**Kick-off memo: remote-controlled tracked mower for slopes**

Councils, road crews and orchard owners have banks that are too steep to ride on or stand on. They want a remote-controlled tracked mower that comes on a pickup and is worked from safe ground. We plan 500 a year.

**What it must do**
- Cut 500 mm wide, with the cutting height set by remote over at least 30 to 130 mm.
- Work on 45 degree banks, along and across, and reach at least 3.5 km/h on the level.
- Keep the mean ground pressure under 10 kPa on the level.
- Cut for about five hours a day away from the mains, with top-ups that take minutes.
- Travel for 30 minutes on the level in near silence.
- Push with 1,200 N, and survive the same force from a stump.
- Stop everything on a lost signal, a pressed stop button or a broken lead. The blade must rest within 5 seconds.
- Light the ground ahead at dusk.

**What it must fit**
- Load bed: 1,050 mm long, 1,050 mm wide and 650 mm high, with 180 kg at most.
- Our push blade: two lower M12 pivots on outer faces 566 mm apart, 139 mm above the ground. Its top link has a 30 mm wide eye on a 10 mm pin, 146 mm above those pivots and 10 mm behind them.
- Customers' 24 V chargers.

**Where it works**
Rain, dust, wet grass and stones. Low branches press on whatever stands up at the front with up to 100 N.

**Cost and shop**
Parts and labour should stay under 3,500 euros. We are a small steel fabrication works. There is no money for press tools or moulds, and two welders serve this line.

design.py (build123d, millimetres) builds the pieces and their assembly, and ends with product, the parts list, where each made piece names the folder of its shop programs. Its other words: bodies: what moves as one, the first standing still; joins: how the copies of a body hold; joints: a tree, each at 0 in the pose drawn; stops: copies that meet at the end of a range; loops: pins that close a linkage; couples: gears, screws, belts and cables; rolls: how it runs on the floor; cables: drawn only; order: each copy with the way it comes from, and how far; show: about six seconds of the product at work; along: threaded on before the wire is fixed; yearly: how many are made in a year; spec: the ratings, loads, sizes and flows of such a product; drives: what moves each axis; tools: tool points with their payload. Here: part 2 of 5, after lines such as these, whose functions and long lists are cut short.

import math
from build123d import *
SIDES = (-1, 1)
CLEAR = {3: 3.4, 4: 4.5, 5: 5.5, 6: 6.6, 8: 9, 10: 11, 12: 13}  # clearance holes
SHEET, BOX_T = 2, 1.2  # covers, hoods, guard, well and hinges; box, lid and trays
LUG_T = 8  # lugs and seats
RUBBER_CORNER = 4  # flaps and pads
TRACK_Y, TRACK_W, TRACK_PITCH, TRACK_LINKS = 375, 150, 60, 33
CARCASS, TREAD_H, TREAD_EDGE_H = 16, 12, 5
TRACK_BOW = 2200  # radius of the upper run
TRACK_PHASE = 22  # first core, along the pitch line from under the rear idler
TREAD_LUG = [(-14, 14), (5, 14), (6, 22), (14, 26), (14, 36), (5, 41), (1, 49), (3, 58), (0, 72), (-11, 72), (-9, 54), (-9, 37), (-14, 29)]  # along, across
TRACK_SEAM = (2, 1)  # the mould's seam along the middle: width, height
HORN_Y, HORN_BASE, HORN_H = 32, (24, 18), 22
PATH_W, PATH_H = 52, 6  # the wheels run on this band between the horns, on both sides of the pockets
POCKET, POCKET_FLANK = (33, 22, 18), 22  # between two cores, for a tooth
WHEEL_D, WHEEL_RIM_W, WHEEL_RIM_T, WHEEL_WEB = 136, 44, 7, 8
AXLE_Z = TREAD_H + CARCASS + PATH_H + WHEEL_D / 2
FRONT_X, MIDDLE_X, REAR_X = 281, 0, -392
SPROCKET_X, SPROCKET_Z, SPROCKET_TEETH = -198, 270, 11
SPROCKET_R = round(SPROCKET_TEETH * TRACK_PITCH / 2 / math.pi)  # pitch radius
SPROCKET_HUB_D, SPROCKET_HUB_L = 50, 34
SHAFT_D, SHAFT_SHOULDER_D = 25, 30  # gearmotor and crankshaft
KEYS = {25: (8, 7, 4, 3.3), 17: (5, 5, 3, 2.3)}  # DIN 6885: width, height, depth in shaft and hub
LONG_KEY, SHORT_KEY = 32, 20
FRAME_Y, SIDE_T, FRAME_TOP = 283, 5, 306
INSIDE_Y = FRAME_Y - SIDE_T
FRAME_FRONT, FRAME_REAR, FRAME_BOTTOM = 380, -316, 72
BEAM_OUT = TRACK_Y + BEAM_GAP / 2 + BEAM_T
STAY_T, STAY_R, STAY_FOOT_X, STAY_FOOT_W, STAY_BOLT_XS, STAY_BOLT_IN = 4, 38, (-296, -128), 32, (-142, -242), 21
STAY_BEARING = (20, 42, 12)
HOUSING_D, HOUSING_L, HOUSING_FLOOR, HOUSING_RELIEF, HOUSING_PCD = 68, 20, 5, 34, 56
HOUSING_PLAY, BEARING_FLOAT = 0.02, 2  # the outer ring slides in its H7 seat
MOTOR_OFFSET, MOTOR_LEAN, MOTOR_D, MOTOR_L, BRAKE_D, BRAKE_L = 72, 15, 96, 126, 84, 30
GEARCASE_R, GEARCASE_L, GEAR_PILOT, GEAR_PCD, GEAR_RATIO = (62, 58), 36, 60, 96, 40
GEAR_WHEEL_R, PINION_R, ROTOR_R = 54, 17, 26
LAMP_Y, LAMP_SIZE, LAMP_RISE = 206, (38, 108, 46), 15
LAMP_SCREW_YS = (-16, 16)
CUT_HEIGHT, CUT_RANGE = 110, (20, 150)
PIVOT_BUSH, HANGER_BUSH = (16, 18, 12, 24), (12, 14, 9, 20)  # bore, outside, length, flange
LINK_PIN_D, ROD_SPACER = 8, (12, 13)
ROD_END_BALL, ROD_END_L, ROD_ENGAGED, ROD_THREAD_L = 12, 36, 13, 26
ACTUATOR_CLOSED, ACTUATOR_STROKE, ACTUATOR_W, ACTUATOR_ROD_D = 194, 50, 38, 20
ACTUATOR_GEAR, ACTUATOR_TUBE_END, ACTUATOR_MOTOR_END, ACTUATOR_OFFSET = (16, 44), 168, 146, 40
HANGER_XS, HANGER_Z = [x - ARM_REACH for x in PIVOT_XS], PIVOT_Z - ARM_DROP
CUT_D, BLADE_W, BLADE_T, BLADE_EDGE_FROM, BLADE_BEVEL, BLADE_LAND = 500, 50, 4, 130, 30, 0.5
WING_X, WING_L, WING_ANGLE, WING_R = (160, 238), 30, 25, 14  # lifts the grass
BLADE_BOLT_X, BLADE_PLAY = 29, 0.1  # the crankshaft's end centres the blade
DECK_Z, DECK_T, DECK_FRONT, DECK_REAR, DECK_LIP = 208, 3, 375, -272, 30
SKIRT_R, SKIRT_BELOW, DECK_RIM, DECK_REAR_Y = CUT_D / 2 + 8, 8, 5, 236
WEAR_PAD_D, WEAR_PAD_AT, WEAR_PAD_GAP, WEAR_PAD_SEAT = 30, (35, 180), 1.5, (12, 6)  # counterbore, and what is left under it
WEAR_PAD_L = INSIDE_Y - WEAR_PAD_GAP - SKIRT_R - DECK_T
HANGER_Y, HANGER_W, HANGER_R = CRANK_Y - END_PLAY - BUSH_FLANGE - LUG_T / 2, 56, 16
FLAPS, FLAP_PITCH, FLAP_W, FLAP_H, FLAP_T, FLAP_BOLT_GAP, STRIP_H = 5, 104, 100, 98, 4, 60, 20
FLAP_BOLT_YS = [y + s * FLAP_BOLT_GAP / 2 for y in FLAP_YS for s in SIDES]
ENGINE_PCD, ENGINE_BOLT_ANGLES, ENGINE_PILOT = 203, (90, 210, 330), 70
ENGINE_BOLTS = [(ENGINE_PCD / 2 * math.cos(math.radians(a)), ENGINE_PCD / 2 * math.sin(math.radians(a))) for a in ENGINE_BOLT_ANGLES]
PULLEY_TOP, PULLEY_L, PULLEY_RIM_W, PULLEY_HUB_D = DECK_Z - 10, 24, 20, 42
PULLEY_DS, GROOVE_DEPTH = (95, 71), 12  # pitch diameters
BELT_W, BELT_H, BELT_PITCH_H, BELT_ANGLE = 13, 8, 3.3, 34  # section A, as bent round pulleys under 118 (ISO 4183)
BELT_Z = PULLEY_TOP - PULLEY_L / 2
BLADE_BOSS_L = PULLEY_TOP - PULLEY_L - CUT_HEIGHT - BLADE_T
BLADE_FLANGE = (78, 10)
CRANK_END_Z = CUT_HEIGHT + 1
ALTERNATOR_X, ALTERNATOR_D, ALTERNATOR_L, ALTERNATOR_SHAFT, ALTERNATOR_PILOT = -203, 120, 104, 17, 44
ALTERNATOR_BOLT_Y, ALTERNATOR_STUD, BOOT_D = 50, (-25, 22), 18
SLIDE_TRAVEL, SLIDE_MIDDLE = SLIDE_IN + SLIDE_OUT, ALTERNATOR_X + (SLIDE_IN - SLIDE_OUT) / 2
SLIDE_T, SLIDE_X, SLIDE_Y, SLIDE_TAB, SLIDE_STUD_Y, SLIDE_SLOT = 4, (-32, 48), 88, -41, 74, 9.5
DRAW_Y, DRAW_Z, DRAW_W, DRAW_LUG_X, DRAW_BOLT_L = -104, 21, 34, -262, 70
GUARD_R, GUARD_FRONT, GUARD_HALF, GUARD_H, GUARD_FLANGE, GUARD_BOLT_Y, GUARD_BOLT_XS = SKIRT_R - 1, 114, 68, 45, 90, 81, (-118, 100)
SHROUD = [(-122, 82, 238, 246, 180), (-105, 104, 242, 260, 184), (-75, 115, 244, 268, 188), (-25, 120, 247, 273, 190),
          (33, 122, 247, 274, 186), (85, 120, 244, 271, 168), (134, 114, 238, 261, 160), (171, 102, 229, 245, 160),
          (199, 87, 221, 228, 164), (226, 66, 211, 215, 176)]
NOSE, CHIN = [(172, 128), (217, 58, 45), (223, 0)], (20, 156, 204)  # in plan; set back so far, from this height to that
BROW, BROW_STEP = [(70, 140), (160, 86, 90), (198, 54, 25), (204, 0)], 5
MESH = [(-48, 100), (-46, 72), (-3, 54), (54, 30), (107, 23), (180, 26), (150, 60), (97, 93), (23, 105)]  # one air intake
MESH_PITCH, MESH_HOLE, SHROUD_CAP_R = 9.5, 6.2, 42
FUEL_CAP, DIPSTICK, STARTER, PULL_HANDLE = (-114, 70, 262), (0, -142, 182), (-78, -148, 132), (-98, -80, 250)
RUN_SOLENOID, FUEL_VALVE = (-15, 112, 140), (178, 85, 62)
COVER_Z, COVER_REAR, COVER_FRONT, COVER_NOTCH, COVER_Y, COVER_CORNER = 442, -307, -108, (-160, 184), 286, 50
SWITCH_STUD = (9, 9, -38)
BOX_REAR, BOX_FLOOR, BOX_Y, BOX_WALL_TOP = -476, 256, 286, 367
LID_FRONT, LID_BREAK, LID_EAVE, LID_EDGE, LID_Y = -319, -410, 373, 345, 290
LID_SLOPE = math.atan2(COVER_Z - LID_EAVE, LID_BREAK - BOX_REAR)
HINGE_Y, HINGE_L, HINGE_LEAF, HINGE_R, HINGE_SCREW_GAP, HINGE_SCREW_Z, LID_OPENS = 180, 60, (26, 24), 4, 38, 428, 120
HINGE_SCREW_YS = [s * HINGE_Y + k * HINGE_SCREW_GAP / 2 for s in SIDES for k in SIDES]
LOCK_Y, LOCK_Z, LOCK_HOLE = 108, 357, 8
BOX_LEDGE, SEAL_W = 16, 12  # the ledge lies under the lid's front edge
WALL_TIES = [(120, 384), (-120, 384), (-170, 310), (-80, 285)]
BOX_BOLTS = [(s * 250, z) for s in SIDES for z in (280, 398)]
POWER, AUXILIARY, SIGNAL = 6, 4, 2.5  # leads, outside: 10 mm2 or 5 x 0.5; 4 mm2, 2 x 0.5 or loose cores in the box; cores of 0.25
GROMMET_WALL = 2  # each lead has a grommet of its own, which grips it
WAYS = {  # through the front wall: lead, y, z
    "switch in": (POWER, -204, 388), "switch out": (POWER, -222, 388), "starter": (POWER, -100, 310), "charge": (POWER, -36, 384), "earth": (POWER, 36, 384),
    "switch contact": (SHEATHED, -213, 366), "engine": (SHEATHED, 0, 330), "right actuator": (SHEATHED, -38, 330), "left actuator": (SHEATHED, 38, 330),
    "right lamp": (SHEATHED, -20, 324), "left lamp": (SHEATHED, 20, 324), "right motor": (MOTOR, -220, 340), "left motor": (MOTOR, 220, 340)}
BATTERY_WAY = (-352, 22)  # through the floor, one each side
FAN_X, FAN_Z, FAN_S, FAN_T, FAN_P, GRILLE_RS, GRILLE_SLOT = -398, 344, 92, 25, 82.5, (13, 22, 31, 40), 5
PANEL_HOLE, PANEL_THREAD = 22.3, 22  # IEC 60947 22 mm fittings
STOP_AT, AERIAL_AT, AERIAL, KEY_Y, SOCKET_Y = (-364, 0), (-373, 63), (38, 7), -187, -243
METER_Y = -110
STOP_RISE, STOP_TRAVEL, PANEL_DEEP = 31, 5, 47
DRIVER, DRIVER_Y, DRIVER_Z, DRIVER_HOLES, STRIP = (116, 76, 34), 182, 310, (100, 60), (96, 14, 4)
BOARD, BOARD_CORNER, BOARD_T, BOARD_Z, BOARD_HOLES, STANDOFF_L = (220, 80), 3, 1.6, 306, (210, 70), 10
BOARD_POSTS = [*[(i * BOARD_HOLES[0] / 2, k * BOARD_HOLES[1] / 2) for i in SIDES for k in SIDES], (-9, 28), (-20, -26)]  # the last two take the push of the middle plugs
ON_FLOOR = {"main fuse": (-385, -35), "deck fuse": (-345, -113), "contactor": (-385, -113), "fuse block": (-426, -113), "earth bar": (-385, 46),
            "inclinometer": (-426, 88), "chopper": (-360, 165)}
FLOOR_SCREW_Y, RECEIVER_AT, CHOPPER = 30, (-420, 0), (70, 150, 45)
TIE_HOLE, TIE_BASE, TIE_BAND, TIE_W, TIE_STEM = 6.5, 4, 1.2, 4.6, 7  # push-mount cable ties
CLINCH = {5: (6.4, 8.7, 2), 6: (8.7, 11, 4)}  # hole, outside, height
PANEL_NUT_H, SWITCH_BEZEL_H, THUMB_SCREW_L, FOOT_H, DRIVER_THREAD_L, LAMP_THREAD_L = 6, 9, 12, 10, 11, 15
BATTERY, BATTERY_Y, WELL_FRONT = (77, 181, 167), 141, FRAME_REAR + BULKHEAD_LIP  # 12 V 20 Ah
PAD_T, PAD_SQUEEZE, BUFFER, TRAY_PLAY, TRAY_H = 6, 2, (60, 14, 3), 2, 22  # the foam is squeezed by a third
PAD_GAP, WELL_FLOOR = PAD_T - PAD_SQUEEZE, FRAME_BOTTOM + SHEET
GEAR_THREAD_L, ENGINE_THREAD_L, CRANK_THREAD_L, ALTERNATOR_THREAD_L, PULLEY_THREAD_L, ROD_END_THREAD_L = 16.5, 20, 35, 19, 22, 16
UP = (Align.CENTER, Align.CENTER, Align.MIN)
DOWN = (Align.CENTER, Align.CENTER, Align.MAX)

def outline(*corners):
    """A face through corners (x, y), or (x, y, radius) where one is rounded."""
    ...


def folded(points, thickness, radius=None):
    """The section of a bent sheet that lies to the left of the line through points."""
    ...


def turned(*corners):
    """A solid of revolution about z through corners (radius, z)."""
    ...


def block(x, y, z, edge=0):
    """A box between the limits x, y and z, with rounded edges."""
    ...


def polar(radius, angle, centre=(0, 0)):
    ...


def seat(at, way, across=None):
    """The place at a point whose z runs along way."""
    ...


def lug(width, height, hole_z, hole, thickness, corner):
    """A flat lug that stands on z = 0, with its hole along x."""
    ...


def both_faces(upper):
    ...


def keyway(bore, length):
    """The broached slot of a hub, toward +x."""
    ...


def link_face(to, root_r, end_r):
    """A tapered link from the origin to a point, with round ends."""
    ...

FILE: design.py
def make_wear_pad():
    """Leans on a side plate across a slope, and so takes the deck's side load off its arms."""
    r, hole, (bore, floor) = WEAR_PAD_D / 2, CLEAR[6] / 2, WEAR_PAD_SEAT
    return turned((hole, 0), (r, 0), (r, WEAR_PAD_L - 2), (r - 2, WEAR_PAD_L), (bore / 2, WEAR_PAD_L), (bore / 2, floor), (hole, floor))


def make_hanger():
    rise = HANGER_Z - DECK_Z
    with BuildPart() as hanger:
        with BuildSketch(Plane.XZ):
            add(outline((-HANGER_W / 2, 0), (HANGER_W / 2, 0), (HANGER_R - 4, rise + HANGER_R, 12), (4 - HANGER_R, rise + HANGER_R, 12)))
            with Locations((0, rise)):
                Circle(HANGER_BUSH[1] / 2, mode=Mode.SUBTRACT)
        extrude(amount=LUG_T / 2, both=True)
    return hanger.part


def make_draw_lug():
    return lug(DRAW_W, DRAW_Z + 13, DRAW_Z, CLEAR[8], LUG_T, 8)


def make_alternator_slide():
    """Lies on z = 0 and carries the alternator on its upper face; a screw through the tab draws the belt tight, and two nuts clamp the slide from above."""
    (rear, front), right = SLIDE_X, DRAW_Y - DRAW_W / 2
    with BuildPart() as slide:
        with BuildSketch():
            add(outline((rear, right), (front, right, 8), (front, SLIDE_Y, 8), (rear, SLIDE_Y, 8)))
            Circle(ALTERNATOR_PILOT / 2 + 0.2, mode=Mode.SUBTRACT)
            with Locations([(0, s * ALTERNATOR_BOLT_Y) for s in SIDES]):
                Circle(CLEAR[8] / 2, mode=Mode.SUBTRACT)
            with Locations([(0, s * SLIDE_STUD_Y) for s in SIDES]):
                SlotCenterToCenter(SLIDE_TRAVEL, SLIDE_SLOT, mode=Mode.SUBTRACT)
        extrude(amount=SLIDE_T)
        with BuildSketch(Plane.XZ.offset(-DRAW_Y)):
            add(folded([(SLIDE_TAB, DRAW_Z + 13), (SLIDE_TAB, 0), (rear, 0)], SLIDE_T))
        extrude(amount=DRAW_W / 2, both=True)
        with BuildSketch(Plane.YZ.offset(SLIDE_TAB)):
            with Locations((DRAW_Y, DRAW_Z)):
                Circle(CLEAR[8] / 2)
        extrude(amount=SLIDE_T, mode=Mode.SUBTRACT)
    return slide.part


def make_belt_guard():
    """A hat section that hangs from z = 0, shut against the cut grass by its front wall and, at the rear, by the skirt."""
    rear, flat = -math.sqrt(GUARD_R**2 - (GUARD_HALF + 2 * SHEET) ** 2), GUARD_HALF - 3 * SHEET
    with BuildPart() as guard:
        with BuildSketch(Plane.YZ.offset(rear)):
            add(folded([(-GUARD_FLANGE, -SHEET), (-GUARD_HALF, -SHEET), (-GUARD_HALF, -GUARD_H), (GUARD_HALF, -GUARD_H), (GUARD_HALF, -SHEET), (GUARD_FLANGE, -SHEET)], SHEET))
        extrude(amount=GUARD_FRONT - rear)
        add(block((-SKIRT_R, rear), (-flat, flat), (-GUARD_H, SHEET - GUARD_H)))
        Cylinder(GUARD_R, GUARD_H, align=DOWN, mode=Mode.INTERSECT)
        with BuildSketch(Plane.XZ):
            add(folded([(GUARD_FRONT, -GUARD_H), (GUARD_FRONT + 3 * SHEET, -GUARD_H), (GUARD_FRONT + 3 * SHEET, -1)], SHEET))
        extrude(amount=flat, both=True)
        Hole(PULLEY_HUB_D / 2 + 3)
        with Locations([(x, s * GUARD_BOLT_Y) for s in SIDES for x in GUARD_BOLT_XS]):
            Hole(CLEAR[6] / 2)
    return guard.part


def make_flap():
    with BuildPart() as flap:
        with BuildSketch():
            with Locations((0, STRIP_H / 2)):
                RectangleRounded(FLAP_W, FLAP_H, RUBBER_CORNER, align=(Align.CENTER, Align.MAX))
            with GridLocations(FLAP_BOLT_GAP, 0, 2, 1):
                Circle(CLEAR[6] / 2, mode=Mode.SUBTRACT)
        extrude(amount=FLAP_T)
    return flap.part


def make_flap_strip():
    with BuildPart() as strip:
        with BuildSketch():
            RectangleRounded(FLAPS * FLAP_PITCH, STRIP_H, 3)
            with Locations([(y, 0) for y in FLAP_BOLT_YS]):
                Circle(CLEAR[6] / 2, mode=Mode.SUBTRACT)
        extrude(amount=DECK_T)
    return strip.part


def blade_blank():
    """Cut and bent; its underside lies on z = 0."""
    knee = BLADE_W / 2 + 5
    with BuildPart() as wing:
        with BuildSketch(Plane.YZ.offset(WING_X[0])):
            add(folded([(BLADE_W / 2, 0), (knee, 0), polar(WING_L, WING_ANGLE, (knee, 0))], BLADE_T, WING_R))
        extrude(amount=WING_X[1] - WING_X[0])
    with BuildPart() as blade:
        with BuildSketch():
            Rectangle(CUT_D, BLADE_W)
            Circle(CUT_D / 2, mode=Mode.INTERSECT)
            Circle(BLADE_FLANGE[0] / 2 + 4)
            Circle((SHAFT_D + BLADE_PLAY) / 2, mode=Mode.SUBTRACT)
            with PolarLocations(BLADE_BOLT_X, 2):
                Circle(CLEAR[8] / 2, mode=Mode.SUBTRACT)
        extrude(amount=BLADE_T)
        with PolarLocations(0, 2):
            add(wing.part)
    return blade.part


def make_blade():
    """Turns clockwise, seen from above."""
    with BuildPart() as bevel:
        with BuildSketch(Plane.YZ.offset(BLADE_EDGE_FROM)):
            add(outline((-BLADE_W / 2, BLADE_LAND), polar(3 * BLADE_T, BLADE_BEVEL, (-BLADE_W / 2, BLADE_LAND)), (-BLADE_W / 2, 2 * BLADE_T)))
        extrude(amount=CUT_D / 2 - BLADE_EDGE_FROM)
    with BuildPart() as blade:
        add(blade_blank())
        with PolarLocations(0, 2):
            add(bevel.part, mode=Mode.SUBTRACT)
    return blade.part


def blade_boss_profile():
    (flange_d, flange_t), r, bore = BLADE_FLANGE, PULLEY_HUB_D / 2, SHAFT_D / 2
    return [(bore + 0.5, 0), (flange_d / 2 - 0.5, 0), (flange_d / 2, 0.5), (flange_d / 2, flange_t - 0.5), (flange_d / 2 - 0.5, flange_t), (r, flange_t),
            (r, BLADE_BOSS_L - 0.5), (r - 0.5, BLADE_BOSS_L), (bore + 0.5, BLADE_BOSS_L), (bore, BLADE_BOSS_L - 0.5), (bore, 0.5)]


def make_blade_boss():
    with BuildPart() as boss:
        add(turned(*blade_boss_profile()))
        add(keyway(SHAFT_D, BLADE_BOSS_L), mode=Mode.SUBTRACT)
        with PolarLocations(BLADE_BOLT_X, 2, start_angle=90):
            Cylinder(8 / 2, BLADE_FLANGE[1], align=UP, mode=Mode.SUBTRACT)  # M8
    return boss.part


def pulley(pitch_d, bore_d):
    """One groove for an A belt, about z = 0."""
    r, bore, end = pitch_d / 2 + BELT_PITCH_H, bore_d / 2, PULLEY_L / 2
    floor = BELT_W / 2 - GROOVE_DEPTH * math.tan(math.radians(BELT_ANGLE / 2))
    face = [(r - GROOVE_DEPTH, floor), (r, BELT_W / 2), (r, PULLEY_RIM_W / 2 - 0.5), (r - 0.5, PULLEY_RIM_W / 2), (PULLEY_HUB_D / 2 + 2, PULLEY_RIM_W / 2),
            (PULLEY_HUB_D / 2, end), (bore + 0.5, end), (bore, end - 0.5)]
    with BuildPart() as part:
        add(turned(*both_faces(face)))
        add(keyway(bore_d, PULLEY_L), mode=Mode.SUBTRACT)
    return part.part


def make_crank_pulley():
    return pulley(PULLEY_DS[0], SHAFT_D)


def make_alternator_pulley():
    return pulley(PULLEY_DS[1], ALTERNATOR_SHAFT)


# ---------------------------------------------------------------- rear box

DRIVER_SCREWS = [(s * DRIVER_Y + i * DRIVER_HOLES[0] / 2, DRIVER_Z + k * DRIVER_HOLES[1] / 2) for s in SIDES for i in SIDES for k in SIDES]
BOARD_SCREWS = [(y, BOARD_Z + z) for y, z in BOARD_POSTS]
FLOOR_SCREWS = [(x, y + s * FLOOR_SCREW_Y) for x, y in ON_FLOOR.values() for s in SIDES]
RIM_Z = COVER_Z - PAD_GAP  # the box's rim, on which the lid's seal lies


def under_lid(depth):
    """The lid's eave and break in elevation, set in by depth."""
    return (BOX_REAR, LID_EAVE - depth / math.cos(LID_SLOPE)), (LID_BREAK + depth * math.tan(LID_SLOPE / 2), COVER_Z - depth)


def make_box():
    """Front wall with its ledge, floor and rear wall in one."""
    with BuildPart() as box:
        with BuildSketch(Plane.XZ):
            add(folded([(BOX_REAR, BOX_WALL_TOP), (BOX_REAR, BOX_FLOOR), (FRAME_REAR, BOX_FLOOR), (FRAME_REAR, RIM_Z), (FRAME_REAR - BOX_LEDGE, RIM_Z)], BOX_T))
        extrude(amount=BOX_Y, both=True)
        with BuildSketch(Plane.YZ.offset(FRAME_REAR)):
            for places, d in ((BOX_BOLTS, CLEAR[8]), (WALL_TIES, TIE_HOLE), ([(y, HINGE_SCREW_Z) for y in HINGE_SCREW_YS], CLINCH[5][0])):
                with Locations(places):
                    Circle(d / 2)
            for lead, *at in WAYS.values():
                with Locations(tuple(at)):
                    Circle(lead / 2 + GROMMET_WALL)
        extrude(amount=-BOX_T, mode=Mode.SUBTRACT)
        with BuildSketch(Plane.YZ.offset(BOX_REAR)):
            for places, d in ((DRIVER_SCREWS, CLEAR[4]), (BOARD_SCREWS, CLEAR[3]), ([(s * LOCK_Y, LOCK_Z) for s in SIDES], CLINCH[6][0])):
                with Locations(places):
                    Circle(d / 2)
        extrude(amount=BOX_T, mode=Mode.SUBTRACT)
        with BuildSketch(Plane.XY.offset(BOX_FLOOR)):
            for places, d in ((FLOOR_SCREWS, CLEAR[4]), ([(BATTERY_WAY[0], s * BATTERY_WAY[1]) for s in SIDES], POWER + 2 * GROMMET_WALL)):
                with Locations(places):
                    Circle(d / 2)
        extrude(amount=BOX_T, mode=Mode.SUBTRACT)
    return box.part


FAN_SCREWS = [(FAN_X + k * FAN_P / 2, FAN_Z + k * FAN_P / 2) for k in SIDES]


def make_box_end():
    """The ring slots let the fan's air in at one end and out at the other."""
    eave, ridge = under_lid(PAD_GAP)
    with BuildPart() as end:
        with BuildSketch(Plane.XZ):
            add(outline((FRAME_REAR, BOX_FLOOR, 2 * BOX_T), (FRAME_REAR, RIM_Z, 2 * BOX_T), (*ridge, 2 * BOX_T), eave, (BOX_REAR, BOX_FLOOR, 2 * BOX_T)))
            for r in GRILLE_RS:
                web = math.degrees((GRILLE_SLOT + 4) / r)
                for k in range(3):
                    SlotArc(Edge.make_three_point_arc(*[polar(r, 90 + 120 * k + a, (FAN_X, FAN_Z)) for a in (web / 2, 60, 120 - web / 2)]), GRILLE_SLOT, mode=Mode.SUBTRACT)
            with Locations(FAN_SCREWS):
                Circle(CLEAR[4] / 2, mode=Mode.SUBTRACT)
        extrude(amount=BOX_T / 2, both=True)
    return end.part


def on_slope(y, out=0):
    """A place in the middle of the lid's sloping face, out from its outer skin."""
    way = Vector(-math.sin(LID_SLOPE), 0, math.cos(LID_SLOPE))
    return seat(Vector((LID_BREAK + BOX_REAR) / 2, y, (COVER_Z + LID_EAVE) / 2) + way * (BOX_T + out), tuple(way))


def make_lid():
    with BuildPart() as lid:
        with BuildSketch(Plane.XZ):
            add(folded([(BOX_REAR, LID_EDGE), (BOX_REAR, LID_EAVE), (LID_BREAK, COVER_Z), (LID_FRONT, COVER_Z)], BOX_T))
        extrude(amount=LID_Y, both=True)
        with Locations(*[(*at, COVER_Z + BOX_T) for at in (STOP_AT, AERIAL_AT)], *[on_slope(y) for y in (METER_Y, KEY_Y, SOCKET_Y)]):
            Cylinder(PANEL_HOLE / 2, 4 * BOX_T, mode=Mode.SUBTRACT)
        with Locations([seat((BOX_REAR, s * LOCK_Y, LOCK_Z), (1, 0, 0)) for s in SIDES]):
            Cylinder(LOCK_HOLE / 2, 4 * BOX_T, mode=Mode.SUBTRACT)
    return lid.part


def make_lid_seal():
    """Foam tape all round the lid's underside, drawn unsqueezed."""
    with BuildPart() as seal:
        with BuildSketch(Plane.XZ):
            add(outline(*[(*corner, BOX_T) for corner in under_lid(0)], (LID_FRONT, COVER_Z), (LID_FRONT, COVER_Z - PAD_T), *under_lid(PAD_T)[::-1]))
        extrude(amount=LID_Y, both=True)
        add(block((BOX_REAR + SEAL_W / 2, LID_FRONT - SEAL_W), (SEAL_W - LID_Y, LID_Y - SEAL_W), (LID_EDGE, COVER_Z)), mode=Mode.SUBTRACT)
    return seal.part


def make_battery_tray():
    """The battery slides in from behind, against the front lip; at both ends foam takes up its tolerance."""
    front, half = BATTERY[0] / 2 + BOX_T, BATTERY[1] / 2 + BOX_T + TRAY_PLAY
    root = front - 2 * BOX_T - 1
    with BuildPart() as tray:
        with BuildSketch(Plane.YZ):
            add(folded([(-half, TRAY_H), (-half, 0), (half, 0), (half, TRAY_H)], BOX_T))
        extrude(amount=root, both=True)
        with BuildSketch(Plane.XZ):
            add(folded([(root, 0), (front, 0), (front, TRAY_H)], BOX_T))
        extrude(amount=half - 5 * BOX_T, both=True)
    return tray.part


def foam(length, width, thickness):
    with BuildPart() as pad:
        with BuildSketch():
            RectangleRounded(length, width, RUBBER_CORNER)
        extrude(amount=thickness)
    return pad.part


def make_battery_pad():
    return foam(BATTERY[0] - 8, BATTERY[1] - 8, PAD_T)


def make_battery_buffer():
    return foam(*BUFFER)


def make_control_board():
    with BuildPart() as board:
        with BuildSketch():
            RectangleRounded(*BOARD, BOARD_CORNER)
            with Locations(BOARD_POSTS):
                Circle(3.2 / 2, mode=Mode.SUBTRACT)
        extrude(amount=BOARD_T)
    return board.part


# ---------------------------------------------------------------- bought: tracks

def track_line():
    """The pitch line, from under the rear idler forward: (centre, radius, normal's angle from, to) for arcs, (start, end, normal's angle) for straights."""
    r = WHEEL_D / 2 + PATH_H + CARCASS / 2
    front, rear, top = Vector(FRONT_X, AXLE_Z), Vector(REAR_X, AXLE_Z), Vector(SPROCKET_X, SPROCKET_Z)
    bearing = lambda v: math.degrees(math.atan2(v.Y, v.X))
    a, b, span = TRACK_BOW - r, TRACK_BOW - SPROCKET_R, (top - front).length
    bow = Vector(polar(a, bearing(top - front) + math.degrees(math.acos((a * a + span * span - b * b) / (2 * a * span))), tuple(front)))
    up, over = bearing(front - bow), bearing(top - bow)
    down = bearing(top - rear) + 90 + math.degrees(math.asin((SPROCKET_R - r) / (top - rear).length))
    at = lambda centre, radius, angle: Vector(polar(radius, angle, tuple(centre)))
    return [(at(rear, r, -90), at(front, r, -90), -90), (front, r, -90, up), (bow, TRACK_BOW, up, over), (top, SPROCKET_R, over, down),
            (at(top, SPROCKET_R, down), at(rear, r, down), down), (rear, r, down, 270)]


TRACK_RUNS = [(leg, (leg[1] - leg[0]).length if len(leg) == 3 else leg[1] * math.radians(leg[3] - leg[2])) for leg in track_line()]
TRACK_STEP = sum(length for _, length in TRACK_RUNS) / TRACK_LINKS


def on_track(links):
    """The point of the pitch line so many links past the first core, and the angle of its outward normal."""
    s = (TRACK_PHASE + links * TRACK_STEP) % (TRACK_LINKS * TRACK_STEP)
    for leg, length in TRACK_RUNS:
        if s <= length:
            if len(leg) == 3:
                return leg[0] + (leg[1] - leg[0]) * (s / length), leg[2]
            angle = leg[2] + (leg[3] - leg[2]) * s / length
            return Vector(polar(leg[1], angle, tuple(leg[0]))), angle
        s -= length


def track_place(links):
    point, angle = on_track(links)
    (x, z), (along_x, along_z) = polar(1, angle), polar(1, angle - 90)
    return seat((point.X, 0, point.Y), (x, 0, z), (along_x, 0, along_z))


# A tooth stands in the pocket that lies nearest the middle of the sprocket's wrap.
TOOTH_ANGLE = min((on_track(k + 0.5)[1] for k in range(TRACK_LINKS)), key=lambda a: abs(a - sum(TRACK_RUNS[3][0][2:]) / 2))


def track_face(out):
    with BuildSketch() as face:
        with BuildLine():
            for leg, _ in TRACK_RUNS:
                if len(leg) == 3:
                    Line(*[polar(out, leg[2], tuple(end)) for end in leg[:2]])
                else:
                    ThreePointArc(*[polar(leg[1] + out, a, tuple(leg[0])) for a in (leg[2], sum(leg[2:]) / 2, leg[3])])
        make_face()
    return face.sketch


def make_track():
    skin = CARCASS / 2
    with BuildPart() as tread:
        for z, spread in ((skin - 3, 1.55), (skin + TREAD_H, 1)):
            with BuildSketch(Plane.XY.offset(z)):
                Polygon(*[(-4 + (u + 4) * spread, v + (spread - 1) * (v - 43) / 6) for u, v in TREAD_LUG], align=None)
        loft(ruled=True)
        with BuildSketch(Plane.YZ):  # lower toward the track's edge
            add(outline((TRACK_W / 3, skin + TREAD_H), (TRACK_W / 2, skin + TREAD_EDGE_H), (TRACK_W / 2, skin + TREAD_H)))
        extrude(amount=TRACK_PITCH / 2, both=True, mode=Mode.SUBTRACT)
    with BuildPart() as horn:
        with BuildSketch(Plane.XY.offset(2 - skin)):
            Rectangle(*HORN_BASE)
        with BuildSketch(Plane.XY.offset(-skin - HORN_H)):
            Rectangle(HORN_BASE[0] / 2.5, HORN_BASE[1] / 2)
        loft(ruled=True)
    with BuildPart() as pocket:
        path, mouth, floor = -skin - PATH_H, POCKET[0] / 2, POCKET[0] / 2 - POCKET[2] * math.tan(math.radians(POCKET_FLANK))
        with BuildSketch(Plane.XZ):
            add(outline((-mouth, path - PATH_H), (mouth, path - PATH_H), (mouth, path), (floor, path + POCKET[2]), (-floor, path + POCKET[2]), (-mouth, path)))
        extrude(amount=POCKET[1] / 2, both=True)
    other_row = mirror(tread.part, Plane.XZ)
    links = range(TRACK_LINKS)
    with BuildPart() as track:
        for outer, inner, width in ((skin, -skin, TRACK_W), (0, path, PATH_W), (skin + TRACK_SEAM[1], 0, TRACK_SEAM[0])):
            with BuildSketch(Plane.XZ):
                add(track_face(outer))
                add(track_face(inner), mode=Mode.SUBTRACT)
            extrude(amount=width / 2, both=True)
        add([track_place(k + 0.5) * pocket.part for k in links], mode=Mode.SUBTRACT)
        add([track_place(k) * Pos(0, s * HORN_Y) * horn.part for k in links for s in SIDES])
        add([track_place(k + 0.5) * tread.part for k in links] + [track_place(k) * other_row for k in links])
        split(bisect_by=Plane.XY.offset(-0.001))
    return track.part


# ---------------------------------------------------------------- bought: gearmotor, with its mounting face on z = 0 and the motor at +x

MOTOR_END = -GEARCASE_L - MOTOR_L
HUB_FROM = TRACK_Y - SPROCKET_HUB_L / 2 - INSIDE_Y  # along the output shaft
STAY_BEARING_Y = BEAM_OUT - STAY_T - HOUSING_FLOOR - BEARING_FLOAT - STAY_BEARING[2]
GEAR_BAY = (-27, -9)


def make_gear_case():
    with BuildPart() as case:
        with BuildSketch():
            add(link_face((MOTOR_OFFSET, 0), *GEARCASE_R))
        extrude(amount=-GEARCASE_L)
        fillet(case.edges().group_by(Axis.Z)[0], 4)
        Cylinder(GEAR_PILOT / 2, SIDE_T + 5, align=UP)  # pilot, with the outer bearing and the lip seal
        with Locations((0, 0, GEAR_BAY[0])):
            Cylinder(GEAR_WHEEL_R + 1, 10, align=UP, mode=Mode.SUBTRACT)
            with Locations((MOTOR_OFFSET, 0)):
                Cylinder(PINION_R + 1, 10, align=UP, mode=Mode.SUBTRACT)
        with Locations((0, 0, 3 - GEARCASE_L)):
            Cylinder(SHAFT_SHOULDER_D / 2 + 0.05, 2 * GEARCASE_L, align=UP, mode=Mode.SUBTRACT)
        with Locations((MOTOR_OFFSET, 0, GEAR_BAY[0])):
            Cylinder(6.05, GEARCASE_L, align=DOWN, mode=Mode.SUBTRACT)
        with PolarLocations(GEAR_PCD / 2, 4, start_angle=45):
            Cylinder(8 / 2, GEAR_THREAD_L, align=DOWN, mode=Mode.SUBTRACT)  # M8
    return case.part


def make_motor_stator():
    r, front = MOTOR_D / 2, -GEARCASE_L
    with BuildPart() as stator:
        with Locations((MOTOR_OFFSET, 0)):
            add(turned((6.05, front), (r, front), (r, front - 14), (r - 2, front - 14), (r - 2, MOTOR_END + 14), (r, MOTOR_END + 14), (r, MOTOR_END, 4), (6.05, MOTOR_END),
                       (6.05, MOTOR_END + 18), (ROTOR_R + 0.6, MOTOR_END + 18), (ROTOR_R + 0.6, front - 18), (6.05, front - 18)))
    return stator.part


def make_motor_brake():
    r, back = BRAKE_D / 2, MOTOR_END - BRAKE_L
    with BuildPart() as brake:
        with Locations((MOTOR_OFFSET, 0)):
            add(turned((r - 6, MOTOR_END), (r, MOTOR_END), (r, back, 5), (0, back), (0, MOTOR_END - 10), (r - 6, MOTOR_END - 10)))
    return brake.part


def make_motor_rotor():
    """Pinion, magnets and brake disc."""
    front, disc = -GEARCASE_L - 19, BRAKE_D / 2 - 7
    with BuildPart() as rotor:
        with Locations((MOTOR_OFFSET, 0)):
            add(turned((0, GEAR_BAY[0] + 9), (PINION_R, GEAR_BAY[0] + 9), (PINION_R, GEAR_BAY[0] + 1), (6, GEAR_BAY[0] + 1), (6, front), (ROTOR_R, front),
                       (ROTOR_R, MOTOR_END + 19), (6, MOTOR_END + 19), (6, MOTOR_END - 3), (disc, MOTOR_END - 3), (disc, MOTOR_END - 9), (0, MOTOR_END - 9)))
    return rotor.part


def keyseat(d, length, z):
    """The room of a key in a shaft along z, toward +x."""
    width, height, depth, _ = KEYS[d]
    with BuildPart() as room:
        with BuildSketch(Plane.YZ.offset(d / 2 - depth)):
            with Locations((0, z)):
                SlotOverall(length, width, rotation=90)
        extrude(amount=height)
    return room.part


def make_output_shaft():
    r, big, small, hub_to, neck = SHAFT_D / 2 - 0.01, SHAFT_SHOULDER_D / 2, STAY_BEARING[0] / 2, HUB_FROM + SPROCKET_HUB_L, STAY_BEARING_Y - INSIDE_Y
    tip = neck + STAY_BEARING[2]
    with BuildPart() as shaft:
        add(turned((0, 4 - GEARCASE_L), (big, 4 - GEARCASE_L), (big, GEAR_BAY[0] + 1), (GEAR_WHEEL_R, GEAR_BAY[0] + 1), (GEAR_WHEEL_R, GEAR_BAY[0] + 9), (big, GEAR_BAY[0] + 9),
                   (big, HUB_FROM), (r, HUB_FROM), (r, hub_to), (23.9 / 2, hub_to), (23.9 / 2, hub_to + 1.3), (r, hub_to + 1.3), (r, neck - 0.5), (r - 0.5, neck),
                   (small, neck), (small, tip - 1), (small - 0.5, tip), (0, tip)))
        add(keyseat(SHAFT_D, LONG_KEY, HUB_FROM + SPROCKET_HUB_L / 2), mode=Mode.SUBTRACT)
    return shaft.part


# ---------------------------------------------------------------- bought: engine, standing on z = 0 about its crankshaft

CYLINDER_Z, HEAD_X = 124, 226
CRANK_KEY_ZS = (BELT_Z - DECK_Z, CUT_HEIGHT + BLADE_T + BLADE_BOSS_L / 2 - DECK_Z)
SHROUD_SEAT = 192  # the shroud rests on the flywheel housing


def make_crankcase():
    with BuildPart() as case:
        add(turned((0, -DECK_T), (ENGINE_PILOT / 2, -DECK_T), (ENGINE_PILOT / 2, 0), (114, 0), (114, 22), (96, 30), (96, 68), (101, 68), (101, 78), (94, 78),
                   (94, 145), (84, 150), (84, SHROUD_SEAT), (0, SHROUD_SEAT)))
        add(block((70, HEAD_X - 10), (-34, 34), (CYLINDER_Z - 32, CYLINDER_Z + 30), 10))
        with BuildSketch(*[Plane.YZ.offset(x) for x in range(102, HEAD_X - 30, 10)]):  # cooling fins
            with Locations((0, CYLINDER_Z - 6)):
                RectangleRounded(92, 80, 12)
        extrude(amount=4)
        add(block((HEAD_X - 28, HEAD_X), (-47, 47), (CYLINDER_Z - 42, CYLINDER_Z + 34), 6))  # head
        add(block((160, 196), (-52, 106), (CYLINDER_Z - 34, CYLINDER_Z - 6), 3))  # exhaust port and carburettor
        add(block((20, 58), (-122, -60), (40, 150), 8))
        with Locations((*DIPSTICK[:2], 40)):
            Cylinder(13, DIPSTICK[2] - 60, align=UP)  # oil filler
            Box(26, 120, 24, align=(Align.CENTER, Align.MIN, Align.MIN))
        Cylinder(SHAFT_SHOULDER_D / 2 + 0.05, 300, mode=Mode.SUBTRACT)
        with Locations(ENGINE_BOLTS):
            Cylinder(8 / 2, ENGINE_THREAD_L, align=UP, mode=Mode.SUBTRACT)  # M8
    return case.part


def make_crankshaft():
    r, big, shoulder, end = SHAFT_D / 2 - 0.01, SHAFT_SHOULDER_D / 2, PULLEY_TOP - DECK_Z, CRANK_END_Z - DECK_Z
    with BuildPart() as shaft:
        add(turned((10 / 2, end), (r - 0.5, end), (r, end + 0.5), (r, shoulder), (big, shoulder), (big, 149), (0, 149), (0, end + CRANK_THREAD_L), (10 / 2, end + CRANK_THREAD_L)))  # M10 in its end
        for length, z in zip((SHORT_KEY, LONG_KEY), CRANK_KEY_ZS):
            add(keyseat(SHAFT_D, length, z), mode=Mode.SUBTRACT)
    return shaft.part


def shroud_body(sunk=0, wider=0):
    sections = []
    for x, half, crease, crown, low in SHROUD:
        half += wider
        dome = [(x, half * f, crease - sunk + (crown - crease) * (1 - abs(f) ** 2.3)) for f in (-1, -0.75, -0.4, 0, 0.4, 0.75, 1)]
        wall = [dome[-1], (x, half + 4, crease - sunk - 12), (x, half + 1, low), (x, -half - 1, low), (x, -half - 4, crease - sunk - 12), dome[0]]
        sections.append(Wire([Edge.make_spline([Vector(p) for p in dome]), *[Edge.make_line(a, b) for a, b in zip(wall, wall[1:])]]))
    return Solid.make_loft(sections)


def ahead_of(line):
    """In plan, what lies in front of a line across the shroud, of which the left half is given."""
    return outline((2 * HEAD_X, line[0][1]), *line[:-1], (*line[-1], 100), *[(x, -y, *radius) for x, y, *radius in line[-2::-1]], (2 * HEAD_X, -line[0][1]))

def make_shroud():
    """Fan shroud and fuel tank, with two meshed air intakes."""
    crown, floor = max(row[3] for row in SHROUD), min(row[2] for row in SHROUD)
    with BuildSketch() as intakes:
        add(outline(*[(x, y, 4 if x > 170 else 14) for x, y in MESH]))
        mirror(about=Plane.XZ)
    left = intakes.faces().sort_by(Axis.Y)[-1]
    grid = [Vector(MESH_PITCH * (i + j % 2 / 2), MESH_PITCH * 0.87 * j) for i in range(-6, 20) for j in range(3, 14)]
    holes = [p for p in grid if left.is_inside(p) and left.outer_wire().distance_to(p) > MESH_HOLE / 2 + 0.6]
    with BuildPart() as panels:
        with BuildSketch(Plane.XY.offset(floor + 6)):
            add(intakes.sketch)
            with Locations((166, 0)):
                SlotOverall(28, 18)  # badge recess
        extrude(amount=crown)
        add(shroud_body(2.5), mode=Mode.SUBTRACT)
    with BuildPart() as brow:
        with BuildSketch(Plane.XY.offset(CHIN[2] - 5)):
            add(ahead_of(BROW))
        extrude(amount=crown)
        add(shroud_body(BROW_STEP, wider=6), mode=Mode.SUBTRACT)
    with BuildPart() as nose:
        for back, z in (CHIN[:2], (0, CHIN[2]), (0, crown)):
            with BuildSketch(Plane(origin=(-back, 0, z))):
                add(ahead_of(NOSE))
        loft(ruled=True)
    with BuildPart() as shroud:
        add(shroud_body())
        for cut in (nose, brow, panels):
            add(cut.part, mode=Mode.SUBTRACT)
        with Locations([Location((176, s * 108, 196), (0, 0, -s * 27)) for s in SIDES]):
            add(block((-30, 30), (-11, 11), (-11, 11), 9), mode=Mode.SUBTRACT)  # cheeks
        with Locations([(-58, s * 122, 205) for s in SIDES]):
            Box(1.5, 9, 60, mode=Mode.SUBTRACT)  # seam of the tank
        with BuildSketch(Plane.XY.offset(floor)):
            with Locations([(p.X, s * p.Y) for p in holes for s in SIDES]):
                Circle(MESH_HOLE / 2)
            for x, w in ((66, 26), (82, 22), (98, 16), (114, 14), (-62, 44), (-74, 44), (-86, 40), (-98, 36)):  # slots along the spine
                with Locations((x, 0)):
                    Rectangle(5, w)
            with Locations((138, 0)):
                Rectangle(14, 16)
            for start, span in ((112, 40), (208, 40), (16, 10), (334, 10)):  # and round the cap
                for r in (SHROUD_CAP_R + 5, SHROUD_CAP_R + 13):
                    SlotArc(Edge.make_three_point_arc(*[polar(r, start + a) for a in (0, span / 2, span)]), 4)
        extrude(amount=crown, mode=Mode.SUBTRACT)
        add(turned((0, floor + 1), (SHROUD_CAP_R, floor + 1), (SHROUD_CAP_R, crown + 2, 1.5), (0, crown + 2)))
        with Locations((*FUEL_CAP[:2], floor)):
            Cylinder(20, FUEL_CAP[2] - 14 - floor, align=UP)  # filler neck
        with Locations((0, 0, SHROUD_SEAT)):
            Cylinder(96, 60, align=DOWN, mode=Mode.SUBTRACT)
        with Locations((*PULL_HANDLE[:2], PULL_HANDLE[2] - 6)):
            Cylinder(15, 40, align=UP, mode=Mode.SUBTRACT)  # the pull handle's rest
        with Locations((*FUEL_CAP[:2], FUEL_CAP[2] - 14)):
            Cylinder(30, 40, align=UP, mode=Mode.SUBTRACT)
    return shroud.part


def make_fuel_cap():
    with BuildPart() as cap:
        add(turned((0, 0), (27, 0), (27, 12, 3), (17, 13), (16, 11), (11, 11), (10, 13), (0, 14)))
        with PolarLocations(29, 10):
            Cylinder(4, 30, mode=Mode.SUBTRACT)
    return cap.part


def make_dipstick():
    with BuildPart() as cap:
        add(turned((0, 0), (23, 0), (23, 12, 4), (0, 14)))
        add(block((-5, 5), (-21, 21), (6, 27), 4))
    return cap.part


def make_pull_handle():
    with BuildPart() as handle:
        Cone(12, 8, 24, align=UP)
        with Locations(Pos(0, 0, 30) * Rot(0, 0, 25) * Rot(25, 0, 0)):
            add(block((-7, 7), (-42, 42), (-9, 9), 6))
    return handle.part


def make_valve_cover():
    with BuildPart() as cover:
        with BuildSketch(Plane.YZ):
            RectangleRounded(88, 76, 12)
        extrude(amount=4)
        with BuildSketch(Plane.YZ.offset(4)):
            RectangleRounded(76, 66, 22)
        extrude(amount=20, taper=8)
        fillet(cover.edges().group_by(Axis.X)[-1], 6)
        with BuildSketch(Plane.YZ.offset(24)):  # the pressed panel between two beads
            RectangleRounded(24, 42, 5)
            with GridLocations(40, 0, 2, 1):
                SlotOverall(26, 5, rotation=90)
        extrude(amount=2, taper=25)
        with BuildSketch(Plane.YZ.offset(4)):
            with GridLocations(74, 62, 2, 2):
                RegularPolygon(4.5, 6)
        extrude(amount=6)
    return cover.part


def make_silencer():
    """With its slotted heat guard."""
    with BuildPart() as silencer:
        add(block((64, 204), (-136, -52), (44, 122), 8))
        Cylinder(103, 130, align=UP, mode=Mode.SUBTRACT)  # clears the crankcase
        with Locations([(134, y, 122) for y in range(-124, -60, 11)]):
            Box(112, 5, 8, mode=Mode.SUBTRACT)
        with Locations([(x, -136, z) for x in range(80, 195, 12) for z in (66, 100)]):
            Box(5, 10, 26, mode=Mode.SUBTRACT)
        with Locations([(204, y, 84) for y in range(-122, -60, 12)]):
            Box(10, 5, 50, mode=Mode.SUBTRACT)
        with Locations([seat((x, -136, 83), (0, -1, 0)) for x in (98, 170)]):
            Cylinder(4, 4, align=UP)
    return silencer.part


def make_air_cleaner():
    with BuildPart() as cleaner:
        add(block((88, 200), (106, 196), (56, 140), 7))
        with Locations([(144, y, 140) for y in (166, 178)]):
            Box(120, 4, 8, mode=Mode.SUBTRACT)
        add(block((150, 176), (160, 199), (128, 146), 3))  # the cover's catch
    return cleaner.part


def make_starter():
    """Starter motor and its solenoid."""
    x, y, top = STARTER
    with BuildPart() as starter:
        with Locations((x, y + 40, 60)):
            Cylinder(27, 116, align=UP)
        with Locations((x, y, top - 50)):
            Cylinder(19, 50, align=UP)
        add(block((x - 14, x + 30), (y + 40, y + 86), (150, 170)))
        add(make_crankcase(), mode=Mode.SUBTRACT)
    return starter.part


def make_terminal_boot():
    return turned((0, 0), (12.5, 0), (11, 18, 7), (0, 18))


def make_run_solenoid():
    """While it has current it holds the sprung flywheel brake off, and with it the switch that earths the magneto."""
    x, y, z = RUN_SOLENOID
    with BuildPart() as solenoid:
        with Locations(seat(RUN_SOLENOID, (1, 0, 0))):
            Cylinder(15, 56)
        add(block((x - 14, x + 14), (y - 28, y), (z - 10, z + 4)))  # bracket
        add(block((x + 28, x + 31), (y - 5, y + 5), (z - 5, z + 34)))  # the brake's lever
        Cylinder(94, SHROUD_SEAT, align=UP, mode=Mode.SUBTRACT)  # lies on the crankcase
    return solenoid.part


def make_fuel_valve():
    """Under the carburettor; it shuts the main jet without current."""
    height = CYLINDER_Z - 34 - FUEL_VALVE[2]
    return turned((0, 0), (10, 0, 2), (10, height - 6), (6, height - 6), (6, height), (0, height))


def make_stud_boot():
    """Over the alternator's plus stud."""
    return turned((6, 0), (BOOT_D / 2, 0), (BOOT_D / 2, 13, 3), (0, 13), (0, 8), (6, 8))


def make_alternator_case():
    r = ALTERNATOR_D / 2
    with BuildPart() as case:
        add(turned((11.05, 0.5 - SLIDE_T), (ALTERNATOR_PILOT / 2, 0.5 - SLIDE_T), (ALTERNATOR_PILOT / 2, 0), (r, 0), (r, 30), (r - 3, 30), (r - 3, 62), (r, 62),
                   (r, ALTERNATOR_L, 10), (0, ALTERNATOR_L), (0, 82), (11.05, 82), (11.05, 70), (41, 70), (41, 22), (11.05, 22)))
        with Locations((0, 0, 78)):
            with PolarLocations(r, 16):
                Box(10, 8, 22, mode=Mode.SUBTRACT)  # air slots
        with Locations([(ALTERNATOR_STUD[0], s * ALTERNATOR_STUD[1], ALTERNATOR_L) for s in SIDES]):
            Cylinder(6, 8, align=UP)  # terminals
        with Locations([(0, s * ALTERNATOR_BOLT_Y) for s in SIDES]):
            Cylinder(8 / 2, ALTERNATOR_THREAD_L, align=UP, mode=Mode.SUBTRACT)  # M8
    return case.part


ALTERNATOR_Z = DECK_Z + SLIDE_T
ALTERNATOR_END = PULLEY_TOP - PULLEY_L + 1 - ALTERNATOR_Z


def make_alternator_rotor():
    r, shoulder, end = ALTERNATOR_SHAFT / 2 - 0.01, PULLEY_TOP - ALTERNATOR_Z, ALTERNATOR_END
    with BuildPart() as rotor:
        add(turned((8 / 2, end), (r - 0.5, end), (r, end + 0.5), (r, shoulder), (11, shoulder), (11, 23), (40, 23), (40, 69), (11, 69),
                   (11, 81), (0, 81), (0, end + PULLEY_THREAD_L), (8 / 2, end + PULLEY_THREAD_L)))
        add(keyseat(ALTERNATOR_SHAFT, SHORT_KEY, BELT_Z + 1 - ALTERNATOR_Z), mode=Mode.SUBTRACT)
    return rotor.part


def make_belt():
    """Round the crankshaft's pulley at the origin and the alternator's behind it."""
    r1, r2 = (d / 2 for d in PULLEY_DS)
    a, far = 90 + math.degrees(math.asin((r1 - r2) / -ALTERNATOR_X)), (ALTERNATOR_X, 0)
    low = BELT_W / 2 - BELT_H * math.tan(math.radians(BELT_ANGLE / 2))
    with BuildPart() as belt:
        with BuildLine() as line:
            Line(polar(r1, a), polar(r2, a, far))
            ThreePointArc(*[polar(r2, k, far) for k in (a, 180, -a)])
            Line(polar(r2, -a, far), polar(r1, -a))
            ThreePointArc(*[polar(r1, k) for k in (-a, 0, a)])
        with BuildSketch(Plane(origin=polar(r1, a), x_dir=polar(1, a), z_dir=polar(1, a + 90))):
            add(outline((BELT_PITCH_H, -BELT_W / 2), (BELT_PITCH_H, BELT_W / 2), (BELT_PITCH_H - BELT_H, low), (BELT_PITCH_H - BELT_H, -low)))
        sweep(path=line.wire())
    return belt.part


# ---------------------------------------------------------------- bought: lift actuator, along +x from its rear pin, and rod ends

def make_actuator_body():
    (gear_from, gear_to), half, eye = ACTUATOR_GEAR, ACTUATOR_W / 2, ACTUATOR_ROD_D / 2
    with BuildPart() as body:
        with BuildSketch(Plane.YZ.offset(gear_from)):
            with Locations((0, ACTUATOR_OFFSET / 2)):
                RectangleRounded(ACTUATOR_W, ACTUATOR_OFFSET + ACTUATOR_W + 2, 15)
        extrude(amount=gear_to - gear_from)
        fillet(body.edges().group_by(Axis.X)[0], 3)
        with BuildSketch(Plane.YZ.offset(gear_from + 10)):  # the gear cover's seam
            with Locations((0, ACTUATOR_OFFSET / 2)):
                Rectangle(2 * ACTUATOR_W, 3 * ACTUATOR_W)
                RectangleRounded(ACTUATOR_W - 1.6, ACTUATOR_OFFSET + ACTUATOR_W + 0.4, 14.2, mode=Mode.SUBTRACT)
        extrude(amount=1, mode=Mode.SUBTRACT)
        with Locations([seat((gear_from, s * 11, z), (-1, 0, 0)) for s in SIDES for z in (22, 48)]):
            Cylinder(2.8, 2, align=UP)  # and its screws
        with BuildSketch(Plane.YZ.offset(gear_to)):  # ribbed tube
            RectangleRounded(ACTUATOR_W - 4, ACTUATOR_W - 4, 7)
            with GridLocations(ACTUATOR_W - 4, 10, 2, 2):
                Rectangle(3, 3, mode=Mode.SUBTRACT)
        extrude(amount=ACTUATOR_TUBE_END - gear_to)
        add(block((gear_to - 4, gear_to + 30), (0.5 - half, half - 0.5), (0.5 - half, half - 0.5), 3))  # socket of the tube
        add(block((ACTUATOR_TUBE_END - 12, ACTUATOR_TUBE_END), (1 - half, half - 1), (1 - half, half - 1), 4))  # wiper cap
        with Locations(seat((gear_to, 0, ACTUATOR_OFFSET), (1, 0, 0))):
            can = ACTUATOR_MOTOR_END - gear_to
            add(turned((0, 0), (half, 0), (half, can - 5, 3), (7, can - 4), (7, can, 1.5), (0, can)))  # motor
            with Locations([(s * 12, 0, can - 6) for s in SIDES]):
                Cylinder(2.4, 3.5, align=UP)  # its through bolts
        with BuildSketch(Plane.XZ):  # forked rear eye
            Circle(eye)
            Rectangle(gear_from + 1, 2 * eye, align=(Align.MIN, Align.CENTER))
            Circle(LINK_PIN_D / 2 + 0.1, mode=Mode.SUBTRACT)
        extrude(amount=eye, both=True)
        Box(2 * gear_from, SIDE_T + 0.6, 3 * eye, mode=Mode.SUBTRACT)
        with Locations(seat((gear_to, 0, 0), (1, 0, 0))):
            Cylinder(eye + 0.1, ACTUATOR_TUBE_END, align=UP, mode=Mode.SUBTRACT)
    return body.part


def make_actuator_rod():
    """Its eye is the origin."""
    r, length = ACTUATOR_ROD_D / 2, ACTUATOR_CLOSED - ACTUATOR_GEAR[1]
    with BuildPart() as rod:
        with Locations(seat((0, 0, 0), (1, 0, 0))):
            add(turned((0, -length), (r, -length), (r, r - 2), (r - 2, r), (0, r)))
        with Locations(seat((0, 0, 0), (0, 1, 0))):
            Cylinder(LINK_PIN_D / 2 + 0.1, 4 * r, mode=Mode.SUBTRACT)
    return rod.part


def make_rod_end():
    """The shank points along -z."""
    with BuildPart() as body:
        with Locations(seat((0, 0, 0), (0, 1, 0))):
            Cylinder(11, 9)
        with Locations((0, 0, -ROD_END_L)):
            Cylinder(12.5 / 2, ROD_END_L - 9.5, align=UP)
        with BuildSketch(Plane.XY.offset(-ROD_END_L)):
            RegularPolygon(14 / 2, 6, major_radius=False)
        extrude(amount=5)
        with Locations((0, 0, -ROD_END_L)):
            Cylinder(8 / 2, ROD_END_THREAD_L, align=UP, mode=Mode.SUBTRACT)  # M8
        Sphere(15.88 / 2 + 0.03, mode=Mode.SUBTRACT)
    return body.part


def make_rod_end_ball():
    with BuildPart() as ball:
        Sphere(15.88 / 2)
        Box(16, ROD_END_BALL, 16, mode=Mode.INTERSECT)
        with Locations(seat((0, 0, 0), (0, 1, 0))):
            Cylinder(LINK_PIN_D / 2, ROD_END_BALL, mode=Mode.SUBTRACT)
    return ball.part


# ---------------------------------------------------------------- bought: electrics

LENS_BACK = 6  # behind the lamp's front


def make_lamp_body():
    """Stands on z = 0 on its tapped foot, and shines toward +x through three bars."""
    deep, wide, high = LAMP_SIZE
    front = deep - 8
    with BuildPart() as lamp:
        add(block((front - deep, front), (-wide / 2, wide / 2), (LAMP_RISE, LAMP_RISE + high), 5))
        with BuildSketch(Plane.YZ.offset(front)):
            with Locations((0, LAMP_RISE + high / 2)):
                RectangleRounded(wide - 12, high - 12, 4)
        extrude(amount=-LENS_BACK, mode=Mode.SUBTRACT)
        with Locations([(front - 1, 0, LAMP_RISE + high / 2 + k * 8) for k in (-1, 0, 1)]):
            Box(2, wide - 11, 2.5)
        with Locations([(front - deep, y, LAMP_RISE + high / 2) for y in range(-44, 45, 8) if abs(y) > 8]):
            Box(12, 4, high + 2, mode=Mode.SUBTRACT)  # cooling fins
        add(block((-8, 12), (-24, 24), (0, LAMP_RISE + 1)))
        with Locations([(0, y) for y in LAMP_SCREW_YS]):
            Cylinder(6 / 2, LAMP_THREAD_L, align=UP, mode=Mode.SUBTRACT)  # M6
    return lamp.part


def make_lamp_lens():
    deep, wide, high = LAMP_SIZE
    with BuildPart() as lens:
        with BuildSketch(Plane.YZ.offset(deep - 8 - LENS_BACK)):
            with Locations((0, LAMP_RISE + high / 2)):
                RectangleRounded(wide - 12, high - 12, 4)
        extrude(amount=LENS_BACK - 2)
    return lens.part


NECK = PANEL_THREAD / 2
PANEL_NECK_L = 11  # behind the panel's front
CATCH_SOCKET = [(0, -2), (6.6, -2), (6.6, -4), (6.1, -4), (6.1, -PANEL_NECK_L)]  # in a switch's neck


def contact_catch():
    """The slit spigot by which a contact block snaps into its switch's neck."""
    with BuildPart() as catch:
        add(turned((4.8, -PANEL_NECK_L), (6, -PANEL_NECK_L), (6, -4), (6.5, -4), (5.8, -2.2), (4.8, -2.2)))
        with PolarLocations(0, 2, angular_range=180):
            Box(PANEL_THREAD, 3, PANEL_NECK_L - 1, align=DOWN, mode=Mode.SUBTRACT)
    return catch.part


def make_stop_body():
    return turned(*CATCH_SOCKET, (NECK, -PANEL_NECK_L), (NECK, 0), (30, 0), (30, 3, 1.5), (16, 5), (15, 11), (9.1, 11), (9.1, 4), (0, 4))


def make_stop_head():
    low = 11 + STOP_TRAVEL
    return turned((0, 4 + STOP_TRAVEL), (9, 4 + STOP_TRAVEL), (9, low), (19.5, low, 1.5), (19.5, STOP_RISE - 1, 5), (0, STOP_RISE))


def make_stop_contacts():
    with BuildPart() as contacts:
        add(block((-15, 15), (-15, 15), (-PANEL_NECK_L - 6, -PANEL_NECK_L), 2))
        add(contact_catch())
        with Locations((0, 0, -PANEL_NECK_L - 6)):
            with GridLocations(10, 0, 2, 1):
                Box(9.7, 38, PANEL_DEEP - PANEL_NECK_L - 6, align=DOWN)
    return contacts.part


def make_panel_nut():
    with BuildPart() as nut:
        Cylinder(29 / 2, PANEL_NUT_H, align=UP)
        with PolarLocations(29 / 2, 12):
            Cylinder(1.4, PANEL_NUT_H, align=UP, mode=Mode.SUBTRACT)
        Hole(NECK)
    return nut.part


def barrel(deep):
    """Behind a panel: the threaded neck, and a body that passes through its nut."""
    return [(0, -deep), (NECK - 1, -deep), (NECK - 1, -PANEL_NECK_L), (NECK, -PANEL_NECK_L), (NECK, 0)]


def make_aerial():
    """A low puck that stands above all the steel."""
    r, height = AERIAL[0] / 2, AERIAL[1]
    return turned((0, -PANEL_NECK_L), (NECK, -PANEL_NECK_L), (NECK, 0), (r, 0), (r - 1, height, 3), (0, height))


def make_meter():
    return turned(*barrel(PANEL_DEEP), (14.5, 0), (14, 7), (12, 7), (12, 6), (0, 6))


def make_key_switch_body():
    return turned(*barrel(PANEL_DEEP), (14, 0), (13, 6), (6.1, 6), (6.1, -8), (0, -8))


def make_key_switch_key():
    with BuildPart() as key:
        add(turned((0, -8), (6, -8), (6, 7), (0, 7)))
        with BuildSketch(Plane.XZ):
            add(outline((-4, 7), (4, 7), (4, 13), (12, 17, 3), (12, 33, 6), (-12, 33, 6), (-12, 17, 3), (-4, 13)))
        extrude(amount=1.2, both=True)
    return key.part


def make_charge_socket():
    """With its spring cap."""
    with BuildPart() as socket:
        add(turned(*barrel(PANEL_DEEP), (0, 0)))
        add(block((-22, 22), (-20, 20), (0, 24), 3))
        add(block((-24, 24), (-22, 22), (22, 29), 2))
    return socket.part


def make_main_switch_body():
    return turned(*CATCH_SOCKET, (NECK, -PANEL_NECK_L), (NECK, 0), (17, 0), (16, SWITCH_BEZEL_H), (5.1, SWITCH_BEZEL_H), (5.1, 0), (0, 0))


def make_main_switch_contacts():
    with BuildPart() as contacts:
        add(turned((0, -28), (18, -28, 3), (18, -PANEL_NECK_L), (0, -PANEL_NECK_L)))
        add(contact_catch())
        add(block((-18, 18), (-1, 18), (SWITCH_STUD[2] - 8, -24), 2))  # terminal cover
        with Locations([(s * SWITCH_STUD[0], *SWITCH_STUD[1:]) for s in SIDES]):
            Cylinder(POWER / 2 + 1, 8, align=DOWN, mode=Mode.SUBTRACT)  # the ways to the studs
    return contacts.part


def make_main_switch_knob():
    with BuildPart() as knob:
        add(turned((0, 0), (5, 0), (5, 9.5), (24, 9.5), (23, 18, 2), (0, 18)))
        with PolarLocations(27, 8):
            Cylinder(6, 40, mode=Mode.SUBTRACT)
        add(block((-20, 20), (-4, 4), (12, 26), 3))
    return knob.part


TERMINAL_X, TERMINAL_Y, TERMINAL_Z = 24, 12 - BATTERY[1] / 2, BATTERY[2] - 4


def make_battery():
    """Its two terminals stand in notches at the -y end."""
    deep, long, high = BATTERY
    with BuildPart() as battery:
        Box(deep, long, high, align=UP)
        fillet(battery.edges().filter_by(Axis.Z), 4)
        chamfer(battery.edges().group_by(Axis.Z)[-1], 2)
        with Locations([(s * (TERMINAL_X + 3), TERMINAL_Y - 3, high - 14) for s in SIDES]):
            Box(30, 30, 14, align=UP, mode=Mode.SUBTRACT)
        with Locations([(s * TERMINAL_X, TERMINAL_Y, high - 14) for s in SIDES]):
            Box(12, 12, TERMINAL_Z - high + 14, align=UP)
    return battery.part


def make_motor_driver():
    """Its base lies on z = 0; the terminals stand on top, along its +y edge."""
    long, wide, high = DRIVER
    with BuildPart() as driver:
        Box(long, wide, high, align=UP)
        with Locations((0, -8, high)):
            with GridLocations(8, 0, 13, 1):
                Box(4, wide - 16, 16, mode=Mode.SUBTRACT)
        with Locations((0, DRIVER_HOLES[1] / 2, high)):
            Box(*STRIP, align=UP)  # terminal strip
        with GridLocations(*DRIVER_HOLES, 2, 2):
            Cylinder(4 / 2, DRIVER_THREAD_L, align=UP, mode=Mode.SUBTRACT)  # M4
    return driver.part


CONTACTOR_H, FUSE_H, STUD_Y, EARTH_STUDS, EARTH_PITCH, BLOCK_H, SENSOR_H = 62, 26, 13, 4, 16, 20, 26


def footed(wide):
    """A foot on z = 0 with two M4 holes."""
    with BuildPart() as foot:
        with BuildSketch():
            RectangleRounded(wide, 2 * FLOOR_SCREW_Y + 14, 5)
            with GridLocations(0, 2 * FLOOR_SCREW_Y, 1, 2):
                Circle(4 / 2, mode=Mode.SUBTRACT)
        extrude(amount=FOOT_H)
    return foot.part


def make_contactor():
    with BuildPart() as contactor:
        add(footed(26))
        Cylinder(22, CONTACTOR_H - 10, align=UP)
        with GridLocations(0, 2 * STUD_Y, 1, 2):
            Cylinder(4, CONTACTOR_H, align=UP)
    return contactor.part


def make_fuse_holder():
    with BuildPart() as holder:
        add(footed(22))
        Box(20, 48, FUSE_H - 6, align=UP)
        with GridLocations(0, 2 * STUD_Y, 1, 2):
            Cylinder(4, FUSE_H, align=UP)
    return holder.part


def make_earth_bar():
    with BuildPart() as bar:
        add(footed(22))
        with Locations((0, 0, FOOT_H)):
            Box(16, EARTH_STUDS * EARTH_PITCH, FUSE_H - FOOT_H - 6, align=UP)
            with GridLocations(0, EARTH_PITCH, 1, EARTH_STUDS):
                Cylinder(4, FUSE_H - FOOT_H, align=UP)
    return bar.part


def cased(height):
    """A small unit on a foot."""
    with BuildPart() as unit:
        add(footed(22))
        add(block((-10, 10), (-24, 24), (0, height), 2))
    return unit.part


def make_fuse_block():
    return cased(BLOCK_H)


def make_inclinometer():
    return cased(SENSOR_H)


def make_brake_chopper():
    """Its fins lie along the fan's air; the terminals are at the -y end."""
    wide, long, high = CHOPPER
    with BuildPart() as chopper:
        Box(wide, long, high, align=UP)
        with Locations((0, 10, high)):
            with GridLocations(8, 0, 8, 1):
                Box(4, long - 20, high - 16, align=DOWN, mode=Mode.SUBTRACT)
        with GridLocations(0, 2 * FLOOR_SCREW_Y, 1, 2):
            Cylinder(4 / 2, DRIVER_THREAD_L, align=UP, mode=Mode.SUBTRACT)  # M4
    return chopper.part


RECEIVER = (26, 46, 14)


def make_receiver():
    with BuildPart() as receiver:
        Box(*RECEIVER, align=UP)
        fillet(receiver.edges().filter_by(Axis.Z), 3)
    return receiver.part


FAN_HUB, FAN_BORE, FAN_FLANGE, FAN_BLADES = 37, 88, 4, 7
